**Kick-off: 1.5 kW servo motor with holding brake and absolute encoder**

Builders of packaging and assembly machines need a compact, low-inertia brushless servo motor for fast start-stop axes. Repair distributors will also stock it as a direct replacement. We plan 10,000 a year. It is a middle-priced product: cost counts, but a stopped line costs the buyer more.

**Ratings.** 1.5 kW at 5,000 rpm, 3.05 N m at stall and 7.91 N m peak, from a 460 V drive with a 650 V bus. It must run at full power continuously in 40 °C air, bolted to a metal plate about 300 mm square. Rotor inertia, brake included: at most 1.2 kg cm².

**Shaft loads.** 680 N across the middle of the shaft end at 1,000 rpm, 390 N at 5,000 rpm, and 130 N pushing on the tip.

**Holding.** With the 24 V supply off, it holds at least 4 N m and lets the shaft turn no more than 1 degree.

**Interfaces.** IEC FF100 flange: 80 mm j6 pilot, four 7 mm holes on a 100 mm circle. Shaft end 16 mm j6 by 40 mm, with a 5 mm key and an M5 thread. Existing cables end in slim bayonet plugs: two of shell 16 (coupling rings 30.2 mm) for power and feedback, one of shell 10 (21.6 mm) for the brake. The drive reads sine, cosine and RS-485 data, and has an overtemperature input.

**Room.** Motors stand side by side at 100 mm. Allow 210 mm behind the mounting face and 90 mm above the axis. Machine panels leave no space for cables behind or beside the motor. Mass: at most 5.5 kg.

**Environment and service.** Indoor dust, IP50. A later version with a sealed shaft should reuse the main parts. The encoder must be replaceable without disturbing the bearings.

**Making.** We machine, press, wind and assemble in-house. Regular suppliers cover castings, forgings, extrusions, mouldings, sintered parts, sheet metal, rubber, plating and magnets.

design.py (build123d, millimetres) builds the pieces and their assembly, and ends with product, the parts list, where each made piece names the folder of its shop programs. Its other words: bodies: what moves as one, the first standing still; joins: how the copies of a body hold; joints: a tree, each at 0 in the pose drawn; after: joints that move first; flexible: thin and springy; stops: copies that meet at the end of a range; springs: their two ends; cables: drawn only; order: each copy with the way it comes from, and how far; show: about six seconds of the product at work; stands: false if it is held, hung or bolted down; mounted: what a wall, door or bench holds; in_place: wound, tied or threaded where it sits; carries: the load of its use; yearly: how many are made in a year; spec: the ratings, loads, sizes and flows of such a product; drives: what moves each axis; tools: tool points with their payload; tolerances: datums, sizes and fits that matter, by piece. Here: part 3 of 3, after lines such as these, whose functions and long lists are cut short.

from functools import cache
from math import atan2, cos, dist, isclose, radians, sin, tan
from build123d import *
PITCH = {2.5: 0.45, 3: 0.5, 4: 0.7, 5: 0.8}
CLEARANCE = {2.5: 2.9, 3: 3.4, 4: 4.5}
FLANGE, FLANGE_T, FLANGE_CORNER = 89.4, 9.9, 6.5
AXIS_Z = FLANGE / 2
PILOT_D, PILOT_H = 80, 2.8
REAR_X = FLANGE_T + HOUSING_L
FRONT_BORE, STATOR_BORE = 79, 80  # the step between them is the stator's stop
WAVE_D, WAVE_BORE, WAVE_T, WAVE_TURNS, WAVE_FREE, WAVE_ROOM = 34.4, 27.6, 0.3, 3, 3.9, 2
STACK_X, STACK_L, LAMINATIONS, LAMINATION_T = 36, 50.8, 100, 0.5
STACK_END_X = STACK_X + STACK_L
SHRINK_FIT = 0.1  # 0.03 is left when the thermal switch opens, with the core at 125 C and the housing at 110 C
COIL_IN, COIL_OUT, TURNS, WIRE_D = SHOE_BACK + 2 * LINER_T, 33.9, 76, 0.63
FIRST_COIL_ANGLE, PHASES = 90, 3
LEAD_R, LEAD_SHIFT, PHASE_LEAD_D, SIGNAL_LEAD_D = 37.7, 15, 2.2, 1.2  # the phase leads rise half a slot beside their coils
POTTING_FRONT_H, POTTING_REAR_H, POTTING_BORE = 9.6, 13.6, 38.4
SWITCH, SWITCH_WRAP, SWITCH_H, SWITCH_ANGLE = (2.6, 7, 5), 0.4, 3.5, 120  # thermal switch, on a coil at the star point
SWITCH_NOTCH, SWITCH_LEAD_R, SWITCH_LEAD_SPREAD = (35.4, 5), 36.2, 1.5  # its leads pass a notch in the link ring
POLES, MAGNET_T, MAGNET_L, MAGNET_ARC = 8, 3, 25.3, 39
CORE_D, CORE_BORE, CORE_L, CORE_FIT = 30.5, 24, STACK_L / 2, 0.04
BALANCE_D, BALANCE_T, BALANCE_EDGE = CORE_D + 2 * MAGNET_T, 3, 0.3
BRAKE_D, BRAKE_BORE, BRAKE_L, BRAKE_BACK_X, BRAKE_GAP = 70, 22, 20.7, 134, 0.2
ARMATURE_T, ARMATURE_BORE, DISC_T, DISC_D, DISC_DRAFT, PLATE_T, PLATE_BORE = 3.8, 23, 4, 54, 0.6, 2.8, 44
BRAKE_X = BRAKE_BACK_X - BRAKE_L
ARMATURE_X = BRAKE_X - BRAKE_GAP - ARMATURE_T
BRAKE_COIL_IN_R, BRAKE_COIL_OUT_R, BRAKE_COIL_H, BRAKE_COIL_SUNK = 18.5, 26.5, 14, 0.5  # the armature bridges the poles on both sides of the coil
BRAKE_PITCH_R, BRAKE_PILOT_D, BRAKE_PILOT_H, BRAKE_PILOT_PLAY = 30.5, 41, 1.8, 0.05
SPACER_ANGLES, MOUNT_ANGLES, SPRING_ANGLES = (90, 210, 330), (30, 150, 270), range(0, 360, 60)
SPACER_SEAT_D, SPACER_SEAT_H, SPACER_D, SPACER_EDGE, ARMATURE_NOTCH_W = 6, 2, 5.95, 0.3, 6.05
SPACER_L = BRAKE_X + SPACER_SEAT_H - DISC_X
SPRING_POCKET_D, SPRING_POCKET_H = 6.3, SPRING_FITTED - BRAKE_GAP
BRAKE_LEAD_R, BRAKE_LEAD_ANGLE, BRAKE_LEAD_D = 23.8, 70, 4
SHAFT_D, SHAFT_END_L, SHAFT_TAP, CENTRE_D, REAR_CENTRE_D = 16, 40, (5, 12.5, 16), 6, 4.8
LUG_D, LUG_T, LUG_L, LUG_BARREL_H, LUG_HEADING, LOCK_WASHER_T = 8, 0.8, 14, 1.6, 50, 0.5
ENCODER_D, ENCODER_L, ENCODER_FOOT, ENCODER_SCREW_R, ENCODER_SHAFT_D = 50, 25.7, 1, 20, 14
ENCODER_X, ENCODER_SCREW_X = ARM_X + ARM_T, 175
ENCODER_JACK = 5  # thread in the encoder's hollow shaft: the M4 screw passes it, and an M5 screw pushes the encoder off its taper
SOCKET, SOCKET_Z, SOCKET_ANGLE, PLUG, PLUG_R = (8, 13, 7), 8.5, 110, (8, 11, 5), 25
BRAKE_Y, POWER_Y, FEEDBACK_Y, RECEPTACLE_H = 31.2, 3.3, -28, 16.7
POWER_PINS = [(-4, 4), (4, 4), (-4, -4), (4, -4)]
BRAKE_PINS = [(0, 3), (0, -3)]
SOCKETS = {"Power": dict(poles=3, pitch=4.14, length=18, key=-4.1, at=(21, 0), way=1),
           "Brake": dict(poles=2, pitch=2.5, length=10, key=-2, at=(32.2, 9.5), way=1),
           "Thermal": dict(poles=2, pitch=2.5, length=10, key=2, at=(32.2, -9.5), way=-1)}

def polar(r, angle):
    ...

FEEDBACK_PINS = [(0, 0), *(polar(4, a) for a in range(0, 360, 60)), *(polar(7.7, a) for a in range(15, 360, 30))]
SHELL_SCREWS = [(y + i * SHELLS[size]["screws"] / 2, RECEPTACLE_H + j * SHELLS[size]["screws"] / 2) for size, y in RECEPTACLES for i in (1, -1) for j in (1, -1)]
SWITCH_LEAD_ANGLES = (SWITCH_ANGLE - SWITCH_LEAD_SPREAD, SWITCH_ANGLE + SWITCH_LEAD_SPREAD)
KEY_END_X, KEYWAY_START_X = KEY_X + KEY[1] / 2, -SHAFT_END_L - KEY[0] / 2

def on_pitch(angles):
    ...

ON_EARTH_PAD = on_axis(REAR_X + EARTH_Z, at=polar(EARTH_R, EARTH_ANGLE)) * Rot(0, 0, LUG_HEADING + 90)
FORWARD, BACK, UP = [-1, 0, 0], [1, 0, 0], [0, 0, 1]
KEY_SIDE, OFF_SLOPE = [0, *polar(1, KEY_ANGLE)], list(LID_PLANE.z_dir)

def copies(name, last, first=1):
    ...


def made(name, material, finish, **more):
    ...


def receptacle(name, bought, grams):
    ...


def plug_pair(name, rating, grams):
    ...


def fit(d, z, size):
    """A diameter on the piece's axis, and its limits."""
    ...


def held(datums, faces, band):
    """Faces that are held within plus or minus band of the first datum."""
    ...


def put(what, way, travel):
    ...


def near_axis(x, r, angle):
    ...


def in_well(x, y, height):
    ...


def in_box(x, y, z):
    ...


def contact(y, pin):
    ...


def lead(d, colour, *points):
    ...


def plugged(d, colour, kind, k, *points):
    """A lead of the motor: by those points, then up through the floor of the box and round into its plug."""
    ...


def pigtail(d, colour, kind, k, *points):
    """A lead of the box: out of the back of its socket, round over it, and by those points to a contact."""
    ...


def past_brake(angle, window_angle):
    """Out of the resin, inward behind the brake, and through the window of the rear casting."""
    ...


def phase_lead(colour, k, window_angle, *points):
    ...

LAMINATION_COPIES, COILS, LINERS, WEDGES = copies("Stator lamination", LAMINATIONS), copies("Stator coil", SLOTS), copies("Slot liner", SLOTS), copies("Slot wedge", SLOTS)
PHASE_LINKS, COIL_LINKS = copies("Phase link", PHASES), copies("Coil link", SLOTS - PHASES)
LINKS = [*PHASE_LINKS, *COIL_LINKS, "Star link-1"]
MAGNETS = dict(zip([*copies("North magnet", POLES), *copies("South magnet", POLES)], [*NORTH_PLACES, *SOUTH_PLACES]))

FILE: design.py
CORES, BALANCE_RINGS = copies("Rotor core", 2), copies("Balance ring", 2)
POWER = ["Power receptacle-1", "Power insert-1", *copies("Power contact", len(POWER_PINS))]
FEEDBACK = ["Feedback receptacle-1", "Feedback insert-1", *copies("Feedback contact", len(FEEDBACK_PINS))]
BRAKE = ["Brake receptacle-1", "Brake insert-1", *copies("Brake contact", len(BRAKE_PINS))]
ENCODER = f"single-turn absolute optical encoder 50 mm, 1024 sin/cos, RS-485, 7-12 V 80 mA, 120 C, hollow shaft with M{ENCODER_JACK} jacking thread"
MAGNET = f"NdFeB arc magnet N38UH, {MAGNET_T} x {MAGNET_L}, {MAGNET_ARC} degrees, magnetised through its thickness"
BLACK = "#101112 paint"
SPACER_FACE_R, LINING_R = (SPACER_D + CLEARANCE[3]) / 4, (DISC_D + PLATE_BORE) / 4  # where their heights are gauged

product = {
    "name": "Brushless servo motor with holding brake, 1.5 kW",
    "yearly": 10000,  # of this frame size
    "pieces": {
        **made("Housing", "aluminium 6063-T6", BLACK),
        **made("Front flange", "aluminium A380", "aluminium", inside="#4a4a46 paint"),
        **made("Rear casting", "aluminium A380", BLACK),
        **made("Connector box", "aluminium A380", BLACK),
        **made("Encoder cover", "steel DC01", BLACK),
        **made("Box lid", "steel DC01", BLACK),
        **made("Stator lamination", "electrical steel M400-50A", "steel"),  # EN 10106 strip, insulated on both sides by its bonding varnish
        **made("End insulator", "PPS-GF40", "#d9c9a0 plastic"),
        **made("Link ring", "PPS-GF40", "#d9c9a0 plastic"),
        **made("Phase link", "copper", "copper"),
        **made("Coil link", "copper", "copper"),
        **made("Star link", "copper", "copper"),
        **made("Shaft", "steel C45", "steel"),
        **made("Rotor core", "sintered steel", "steel"),
        **made("Balance ring", "stainless steel 303", "stainless steel"),
        **made("Brake body", "mild steel S235", "zinc steel"),
        **made("Brake armature", "mild steel S235", "blackened steel"),
        **made("Brake plate", "mild steel S235", "blackened steel"),
        **made("Brake spacer", "free-cutting steel 11SMnPb30", "steel"),
        **made("Brake spring", "spring steel", "steel"),  # chrome-silicon wire, which keeps its force in the hot brake
        **made("Brake hub", "sintered steel", "steel"),
        **made("Friction disc", "bakelite", "#6b5236 plastic"),  # resin-bonded friction compound
        **made("Torque arm", "stainless spring steel 301", "stainless steel"),
        **made("Cover gasket", "rubber NBR", "black rubber"),
        **made("Seat gasket", "rubber NBR", "black rubber"),
        **made("Lid gasket", "rubber NBR", "black rubber"),
        **made("Receptacle gasket", "rubber NBR", "black rubber"),
        # The wire is bought and wound on the teeth here; each coil is drawn as one solid
        "Stator coil": {"bought": f"enamelled copper winding wire {WIRE_D} mm, class H, {TURNS} turns", "material": "copper", "finish": "copper", "grams": 29},
        "Slot liner": {"bought": "creased slot liner of aramid paper, 0.25 mm, class H", "material": "aramid", "finish": "#f0ead8 plastic", "grams": 0.7},

        "Slot wedge": {"bought": "creased slot wedge and phase separator of aramid paper, 0.25 mm, class H", "material": "aramid", "finish": "#f0ead8 plastic", "grams": 0.45},
        "Stator potting": {"bought": "epoxy potting resin, class H", "material": "epoxy resin", "finish": "clear", "grams": 120},
        "North magnet": {"bought": f"{MAGNET}, north pole outside", "material": "NdFeB", "finish": "nickel", "grams": 6.4},
        "South magnet": {"bought": f"{MAGNET}, south pole outside", "material": "NdFeB", "finish": "nickel", "grams": 6.4},
        "Magnet band": {"bought": "glass fibre banding tape with resin", "material": "glass fibre", "finish": "#cfd3b0 plastic", "grams": 3.4},
        "Thermal switch": {"bought": "bimetal thermal switch, normally closed, 155 C, 500 V 0.75 A, with double-insulated leads", "material": "PPS-GF40", "finish": "white plastic", "grams": 0.4},
        "Switch wrap": {"bought": "polyimide tape 0.065 mm, six layers, class H, 6 kV a layer", "material": "polyimide", "finish": "#c77d1e plastic", "grams": 0.1},
        "Brake coil": {"bought": "potted solenoid coil 24 V DC 12 W", "material": "copper", "finish": "copper", "grams": 86},
        "Encoder body": {"bought": ENCODER, "material": "aluminium", "finish": "aluminium", "grams": 75,
                         "threads": [{"male": False, "d": 2.5, "pitch": PITCH[2.5], "from": [0, y, 0], "to": [0, y, 6]} for y in (ENCODER_SCREW_R, -ENCODER_SCREW_R)]},
        "Encoder shaft": {"bought": ENCODER, "material": "stainless steel 304", "finish": "steel", "grams": 24},
        "Encoder disc": {"bought": ENCODER, "material": "glass", "finish": "clear", "grams": 3},
        "Encoder electronics": {"bought": ENCODER, "material": "FR4", "finish": "green plastic", "grams": 6},
        "Encoder plug": {"bought": "keyed crimp plug, 8 poles, 2 mm pitch", "material": "PA6", "finish": "blue plastic", "grams": 0.7},
        **receptacle("Power", "square-flange bayonet receptacle connector, slim series, shell 16, 4 crimp pins, 600 V 23 A", (9, 8, 0.8)),
        **receptacle("Feedback", "square-flange bayonet receptacle connector, slim series, shell 16, 19 crimp pins, 7.5 A", (9, 5, 0.13)),
        **receptacle("Brake", "square-flange bayonet receptacle connector, slim series, shell 10, 2 crimp pins, 13 A", (5, 1.4, 0.35)),
        **plug_pair("Power", "600 V 15 A, 125 C", (2, 1.4)),
        **plug_pair("Brake", "250 V 3 A, 125 C, key A", (0.5, 0.3)),
        **plug_pair("Thermal", "250 V 3 A, 125 C, key B", (0.5, 0.3)),
        "Earth lug": {"bought": "ring terminal M4, 1.5 mm2", "material": "copper", "finish": "tin", "grams": 0.8},
        "Earth washer": {"bought": "toothed lock washer DIN 6797 A 4.3", "material": "spring steel", "finish": "zinc steel", "grams": 0.1},
        "Front bearing inner ring": {"bought": "BEARING 6204", "grams": 30},
        "Front bearing outer ring": {"bought": "BEARING 6204", "finish": "blackened steel", "grams": 76},
        "Rear bearing inner ring": {"bought": "BEARING 6202", "grams": 13},  # ordered with grease and seals for 120 C
        "Rear bearing outer ring": {"bought": "BEARING 6202", "grams": 32},
        "Bore circlip": {"bought": "circlip DIN 472 47 x 1.75", "material": "spring steel", "finish": "blackened steel", "grams": 7, "flexible": True},
        "Shaft circlip": {"bought": "circlip DIN 471 20 x 1.2", "material": "spring steel", "finish": "blackened steel", "grams": 1.4, "flexible": True},
        "Wave washer": {"bought": f"nested wave spring washer {WAVE_D} x {WAVE_BORE}, {WAVE_TURNS} turns of {WAVE_T}, 3 waves, free height {WAVE_FREE}, 150 N at {WAVE_ROOM}",
                        "material": "spring steel", "finish": "steel", "grams": 2.4, "flexible": True},
        "Shaft key": {"bought": "parallel key DIN 6885 A 5 x 5 x 25", "material": "steel C45", "finish": "steel", "grams": 4.7},
        "Hub key": {"bought": "parallel key DIN 6885 A 6 x 6 x 10", "material": "steel C45", "finish": "steel", "grams": 2.5},
        "Front O-ring": {"bought": "ORING 76x1.5"},
        "Rear O-ring": {"bought": "ORING 77x1.5"},
        "Dowel": {"bought": "ISO2338 3x8"},
        "Stator dowel": {"bought": "ISO2338 3x6"},
        # Every screw but the earth screw is set with threadlocker
        "Housing screw": {"bought": "ISO4762 M4x20", "finish": "blackened steel"},
        "Brake mounting screw": {"bought": "ISO4762 M4x20"},
        "Brake plate screw": {"bought": "ISO10642 M3x20"},
        "Encoder screw": {"bought": "ISO4762 M4x20"},
        "Encoder foot screw": {"bought": "ISO7045 M2.5x5"},
        "Torque arm screw": {"bought": "ISO7045 M3x6"},
        "Box screw": {"bought": "ISO4762 M3x10"},
        "Earth screw": {"bought": "ISO7045 M4x8"},
        "Cover screw": {"bought": "ISO7045 M3x6", "finish": "blackened steel"},
        "Lid screw": {"bought": "ISO7045 M3x6", "finish": "blackened steel"},
        "Connector screw": {"bought": "ISO7045 M2.5x6", "finish": "blackened steel"},
    },
    "bodies": {
        "frame": ["Housing-1"],
        "rotor": ["Shaft-1", "Shaft key-1", *CORES, *BALANCE_RINGS, *MAGNETS, "Magnet band-1", "Front bearing inner ring-1", "Rear bearing inner ring-1", *copies("Shaft circlip", 2),
                  "Hub key-1", "Brake hub-1", "Friction disc-1", "Encoder shaft-1", "Encoder disc-1", "Encoder screw-1"],
        "armature": ["Brake armature-1"],
    },
    "joins": [
        *[[a, b, "glue"] for a, b in zip(LAMINATION_COPIES, LAMINATION_COPIES[1:])],  # bonding varnish
        *[[sheet, "Housing-1", "press"] for sheet in LAMINATION_COPIES],  # shrink fit
        *[[part, "Stator potting-1", "glue"] for part in (*COILS, *LINERS, *WEDGES, *LINKS, *copies("End insulator", 2), "Switch wrap-1", "Link ring-1", "Housing-1")],
        ["Thermal switch-1", "Switch wrap-1", "glue"],
        *[[link, coil, "weld"] for link, coil in (*zip(PHASE_LINKS, COILS), *zip(COIL_LINKS, COILS), *zip(COIL_LINKS, COILS[PHASES:]), *zip(PHASES * ["Star link-1"], COILS[-PHASES:]))],
        *[[part, "Shaft-1", "press"] for part in (*CORES, *BALANCE_RINGS)],
        *[[magnet, CORES[x > STACK_X], "glue"] for magnet, (x, _) in MAGNETS.items()],
        *[["Magnet band-1", magnet, "glue"] for magnet in MAGNETS],
        ["Front bearing inner ring-1", "Shaft-1", "press"],
        ["Rear bearing inner ring-1", "Shaft-1", "press"],
        ["Shaft key-1", "Shaft-1", "press"],  # both keys are h9 in P9, drawn at their nominal size
        ["Hub key-1", "Shaft-1", "press"],
        ["Brake coil-1", "Brake body-1", "glue"],
        ["Encoder plug-1", "Encoder body-1", "press"],  # held by its contacts and a friction lock
        *[[f"{kind} socket-1", other, "snap"] for kind in SOCKETS for other in ("Connector box-1", f"{kind} plug-1")],
        *[[dowel, "Housing-1", "press"] for dowel in (*copies("Dowel", 2), "Stator dowel-1")],  # m6 in H7, drawn at their nominal size
    ],
    "joints": [
        {"name": "shaft", "type": "hinge", "on": "frame", "moves": "rotor", "at": [0, 0, AXIS_Z], "axis": BACK, "after": {"brake release": BRAKE_GAP}},
        # The brake coil's field pulls the armature back against the springs, with no rod between them
        {"name": "brake release", "type": "slide", "on": "frame", "moves": "armature", "at": [ARMATURE_X, 0, AXIS_Z], "axis": BACK, "range": [0, BRAKE_GAP]},
    ],
    "stops": [
        {"joint": "brake release", "at": 0, "between": ["Brake armature-1", "Friction disc-1"]},
        {"joint": "brake release", "at": BRAKE_GAP, "between": ["Brake armature-1", "Brake body-1"]},
    ],
    "springs": [{"copy": f"Brake spring-{k}", "from": ["armature", near_axis(BRAKE_X - BRAKE_GAP, BRAKE_PITCH_R, a)], "to": ["frame", near_axis(BRAKE_X + SPRING_POCKET_H, BRAKE_PITCH_R, a)]}
                for k, a in enumerate(SPRING_ANGLES, 1)],
    "drives": [
        {"joint": "shaft", "by": ["Stator lamination-50", "North magnet-1"], "rated": 3.05, "peak": 7.91, "speed": 30000, "brake": True},
    ],
    "tools": [{"on": "Shaft-1", "at": [-SHAFT_END_L / 2, 0, AXIS_Z], "payload_kg": 40}],
    "carries": [{"on": ["Shaft-1"], "newtons": 680}],
    # Rails, all from the drive cabinet, which also holds the fuses, the current limit, the stop circuit (safe torque off) and the brake's relay and suppressor:
    #   460 V three-phase from the drive's 650 V bus, 4.5 A stall, 14 A peak: power pins A, B, C > power socket and plug > sleeved 0.8 mm2 leads > phase links > 3 x 4 coils in star
    #   protective earth: power pin D > one unbroken lead > ring terminal and toothed washer on the rear casting > bare joint face > housing and stator; the box's bare land bears on the seat
    #   24 V DC, 0.5 A from the brake relay: brake pins A, C > brake socket and plug > two leads > brake coil
    #   9 V DC, 80 mA from the drive's feedback port: pins N, P, with sine A/B, cosine C/D and data E/F > harness of four pairs > encoder plug
    #   overtemperature input of the drive: feedback pins R, S > thermal socket and plug > two double-insulated leads > thermal switch
    "cables": [
        phase_lead("brown", 0, 100, (in_well(150, -5, 33), [1, 0.3, 0]), (in_well(159.5, 6, 33), [0.55, 0.83, 0.05]), (in_well(164, 16.5, 38), [0.25, 0.65, 0.7])),
        phase_lead("blue", 1, 75, (in_well(150, 9.5, 32), [1, 0.25, 0]), (in_well(158.5, 16, 36), [0.55, 0.6, 0.6])),
        phase_lead("black", 2, 54, (in_well(149.5, 19.5, 26.8), BACK), (in_well(156.9, 20, 34.5), UP)),
        pigtail(PHASE_LEAD_D, "black", "Power", 0, contact(POWER_Y, POWER_PINS[0])),
        pigtail(PHASE_LEAD_D, "blue", "Power", 1, (in_box(20, 0, 20.5), [-0.3, 1, 0]), contact(POWER_Y, POWER_PINS[1])),
        pigtail(PHASE_LEAD_D, "brown", "Power", 2, (in_box(20.5, -1.3, 16.5), [-0.8, 0.3, -0.5]), contact(POWER_Y, POWER_PINS[2])),
        lead(PHASE_LEAD_D, "green", (list((ON_EARTH_PAD * Pos(0, -LUG_L, LUG_BARREL_H)).position), [0, *polar(1, LUG_HEADING)]), (near_axis(159, 32.5, 5), [0, 0, 1]),
             (in_well(156.5, 24.5, 24), [-0.15, -0.35, 0.9]), (in_box(14.8, 21.9, 3.5), [-0.1, 0, 1]), (in_box(16, 14.5, 13), [0, -1, 0.1]), contact(POWER_Y, POWER_PINS[3])),
        *[plugged(SIGNAL_LEAD_D, "white", "Thermal", k, (near_axis(STACK_END_X + SWITCH_H + SWITCH[2], SWITCH_LEAD_R, angle), BACK), (near_axis(STACK_END_X + POTTING_REAR_H + 1, LEAD_R, angle), BACK),
                  *past_brake(angle, angle + 2), (in_well(163, -21 - k, 27 - 1.5 * k), BACK)) for k, angle in enumerate(SWITCH_LEAD_ANGLES)],
        *[pigtail(SIGNAL_LEAD_D, "white", "Thermal", k, (in_box(30 + 2 * k, -21, 13), [-0.2, -1, 0]), (in_box(21, -28.5 - 2 * k, 11), FORWARD),
                  contact(FEEDBACK_Y, FEEDBACK_PINS[15 - k])) for k in range(2)],
        *[plugged(SIGNAL_LEAD_D, colour, "Brake", k, (near_axis(BRAKE_X + BRAKE_COIL_H, BRAKE_LEAD_R, BRAKE_LEAD_ANGLE + turn), BACK), (near_axis(BRAKE_BACK_X + 1, BRAKE_LEAD_R, BRAKE_LEAD_ANGLE + turn), BACK),
                  (near_axis(REAR_X + 1, 28, BRAKE_LEAD_ANGLE - 5 + turn), BACK), (near_axis(163, 29, 55 + turn), [1, 0.3, 0])) for k, (colour, turn) in enumerate((("red", 2), ("black", -2)))],
        *[pigtail(SIGNAL_LEAD_D, colour, "Brake", k, (in_box(30 + 2 * k, 21, 13), [-0.2, 1, 0]), (in_box(21, 28.5 + 2 * k, 15 - 2 * k), FORWARD),
                  contact(BRAKE_Y, BRAKE_PINS[k])) for k, colour in enumerate(("red", "black"))],
        # The harness lies in a service loop under the floor of the box; it fans out to eight contacts
        lead(3.2, "grey", (near_axis(ENCODER_X + SOCKET_Z, PLUG_R + PLUG[0], SOCKET_ANGLE), [0, *polar(1, SOCKET_ANGLE)]), (in_well(156.5, -8, 42.5), [-0.65, 0.75, 0.3]),
             (in_well(157, 8.5, 40), [0.7, 0.6, -0.2]), (in_well(173.5, 4.5, 40.5), [0.35, -0.9, 0.1]), (in_well(169, -15.5, 42.5), [-0.45, -0.7, 0.6]), contact(FEEDBACK_Y, FEEDBACK_PINS[0])),
    ],
    "order": [
        {"group": "switch", "steps": [
            {"put": ["Thermal switch-1"]},
            {"put": ["Switch wrap-1"], "in_place": "wound"}]},
        {"group": "stator", "steps": [
            {"put": LAMINATION_COPIES[:1]},  # the die stacks the sheets in its choke, in line by their rim notches, and heat bonds them
            *[put(sheet, BACK, 5) for sheet in LAMINATION_COPIES[1:]],
            put(LINERS, BACK, 60),
            put("End insulator-1", FORWARD, 10),
            put("End insulator-2", BACK, 10),
            {"put": COILS, "in_place": "wound"},
            put(WEDGES, BACK, 70),
            put("@switch", BACK, 15),
            put("Link ring-1", BACK, 10),
            put(LINKS, BACK, 10)]},
        {"group": "rotor", "steps": [
            {"put": ["Shaft-1"]},
            put(BALANCE_RINGS[0], BACK, 135),
            put(CORES[0], BACK, 130),
            put(CORES[1], BACK, 105),  # the ram clocks each core by its ribs, so that dogs and notches meet
            put(BALANCE_RINGS[1], BACK, 80),
            *[put(magnet, [0, *polar(1, angle)], 10) for magnet, (_, angle) in MAGNETS.items()],
            {"put": ["Magnet band-1"], "in_place": "wound"},
            put("Hub key-1", KEY_SIDE, 20),
            put("Brake hub-1", BACK, 70),
            put("Shaft circlip-2", BACK, 60)]},  # then balanced to G2.5 at both rings
        {"group": "drive end", "steps": [
            {"put": ["Front flange-1"]},
            put("Front O-ring-1", BACK, 20),
            put(["Front bearing inner ring-1", "Front bearing outer ring-1"], FORWARD, 30),
            put("Bore circlip-1", FORWARD, 20),
            put("@rotor", BACK, 70),
            put("Shaft circlip-1", FORWARD, 55)]},
        {"group": "brake", "steps": [
            {"put": ["Brake body-1"]},
            put("Brake coil-1", FORWARD, 20),
            put(copies("Brake spring", 6), FORWARD, 20),
            put(copies("Brake spacer", 3), FORWARD, 10),
            put("Brake armature-1", FORWARD, 15),
            put("Friction disc-1", FORWARD, 10),
            put("Brake plate-1", FORWARD, 10),
            put(copies("Brake plate screw", 3), FORWARD, 25)]},
        {"group": "rear end", "steps": [
            {"put": ["Rear casting-1"]},
            put("Rear O-ring-1", FORWARD, 20),
            put("Wave washer-1", FORWARD, 20)]},
        {"group": "encoder", "steps": [
            {"put": ["Encoder body-1", "Encoder shaft-1", "Encoder disc-1", "Encoder electronics-1"]},
            put("Torque arm-1", FORWARD, 10),
            put(copies("Encoder foot screw", 2), FORWARD, 10)]},
        {"group": "box", "steps": [  # wired and tested on the bench
            {"put": ["Connector box-1"]},
            put("Receptacle gasket-1", FORWARD, 20),
            *[put(parts, FORWARD, 15) for parts in (POWER, FEEDBACK, BRAKE)],
            put(copies("Connector screw", len(SHELL_SCREWS)), FORWARD, 25),
            *[put(f"{kind} socket-1", UP, 40) for kind in SOCKETS]]},
        {"put": ["Housing-1"]},
        put("Stator dowel-1", [0, 0, -1], 10),
        put("@stator", BACK, 125),  # the housing is at 170 C
        {"put": ["Stator potting-1"], "in_place": "poured"},
        put("Dowel-1", FORWARD, 10),
        put("Dowel-2", BACK, 10),
        put("@drive end", FORWARD, 160),
        put(copies("Housing screw", 4), FORWARD, 33),
        put("@brake", BACK, 65),  # loose in the gripper and released by 24 V on its plug; the shaft is turned until the splines slide in
        put(["Rear bearing inner ring-1", "Rear bearing outer ring-1"], BACK, 35),  # pressed home by its inner ring, with the shaft's tip on an anvil
        put("@rear end", BACK, 35),  # slides over the bearing, on two guide studs in the brake's mounting holes
        put(copies("Housing screw", 8, 5), BACK, 58),
        put(copies("Brake mounting screw", 3), BACK, 60),  # they draw the brake, still released, onto its pilot
        put("@encoder", BACK, 35),
        put("Encoder screw-1", BACK, 30),
        put(copies("Torque arm screw", 2), BACK, 40),
        put("Seat gasket-1", UP, 10),
        put("Encoder plug-1", [0, *polar(1, SOCKET_ANGLE)], 28),  # on its harness, through the gasket, with the wired box held above the seat
        put("@box", UP, 10),
        put(copies("Box screw", 4), UP, 45),
        *[{"put": [f"{kind} plug-1"], "path": [[0, socket["way"] * (socket["length"] / 2 + 0.5), 0], [0, 0, 35]]} for kind, socket in SOCKETS.items()],
        *[put(part, BACK, 40) for part in ("Earth lug-1", "Earth washer-1", "Earth screw-1")],
        put("Lid gasket-1", OFF_SLOPE, 10),
        put("Box lid-1", OFF_SLOPE, 10),
        put(copies("Lid screw", 2), OFF_SLOPE, 12),
        put("Cover gasket-1", BACK, 10),
        put("Encoder cover-1", BACK, 10),
        put(copies("Cover screw", 4), BACK, 12),
        put("Shaft key-1", KEY_SIDE, 10),
    ],
    "show": [
        {"move": {"brake release": BRAKE_GAP}, "seconds": 0.4},
        {"move": {"shaft": 150}, "seconds": 1},
        {"move": {"shaft": 1230}, "seconds": 2.4, "steady": True},
        {"move": {"shaft": 720}, "seconds": 1.8},
        {"move": {"brake release": 0}, "seconds": 0.4},
    ],
    "tolerances": {
        "Front flange": fit(PILOT_D, -PILOT_H / 2, [-0.007, 0.012]),  # IEC 60072 pilot, j6
        "Shaft": fit(SHAFT_D, KEY_END_X / 2, [-0.003, 0.008]),  # IEC 60072 shaft end, j6
        "Balance ring": fit(CORE_BORE, BALANCE_T / 2, [-0.015, 0.006]),  # K7: it grows more than the shaft, and stays tight when hot
        "Housing": fit(STATOR_BORE, STACK_X - FLANGE_T + STACK_L / 2, "H7"),
        "Stator lamination": fit(STATOR_BORE + SHRINK_FIT, LAMINATION_T / 2, [-0.046, 0.046]),
        # These four sizes set the brake's air gap
        "Brake body": held([(0, -BRAKE_PITCH_R, 0), (BRAKE_PILOT_D / 2, 0, BRAKE_L - 1), (SPACER_SEAT_D / 2, BRAKE_PITCH_R, SPACER_SEAT_H / 2)],
                           [(x + SPACER_FACE_R, y, SPACER_SEAT_H) for x, y in on_pitch(SPACER_ANGLES)], 0.02),
        "Brake spacer": held([(SPACER_FACE_R, 0, SPACER_L), (SPACER_D / 2, 0, SPACER_L / 2)], [(SPACER_FACE_R, 0, 0)], 0.01),
        "Brake armature": held([(BRAKE_PITCH_R, 0, ARMATURE_T)], [(BRAKE_PITCH_R, 0, 0)], 0.01),
        "Friction disc": held([(LINING_R, 0, 0)], [(LINING_R, 0, DISC_T)], 0.02),
    },
    "stands": False,
    "mounted": ["Front flange-1"],
    "spec": {
        "size": [226, FLANGE, 126], "grams": 4600,
        "mates": [["Front flange-1", "PCD 100"], ["Shaft-1", "M5"]],
        "volts": 460, "watts": 1500, "ip": 50,
        "loads": [{"joint": "shaft", "newton_metres": 7.91}, {"on": "Shaft-1", "newtons": 680, "way": [0, 0, -1], "at": [-SHAFT_END_L / 2, 0, AXIS_Z]},
                  {"on": "Shaft-1", "newtons": 130, "way": BACK, "at": [-SHAFT_END_L, 0, AXIS_Z]}],
    },
}
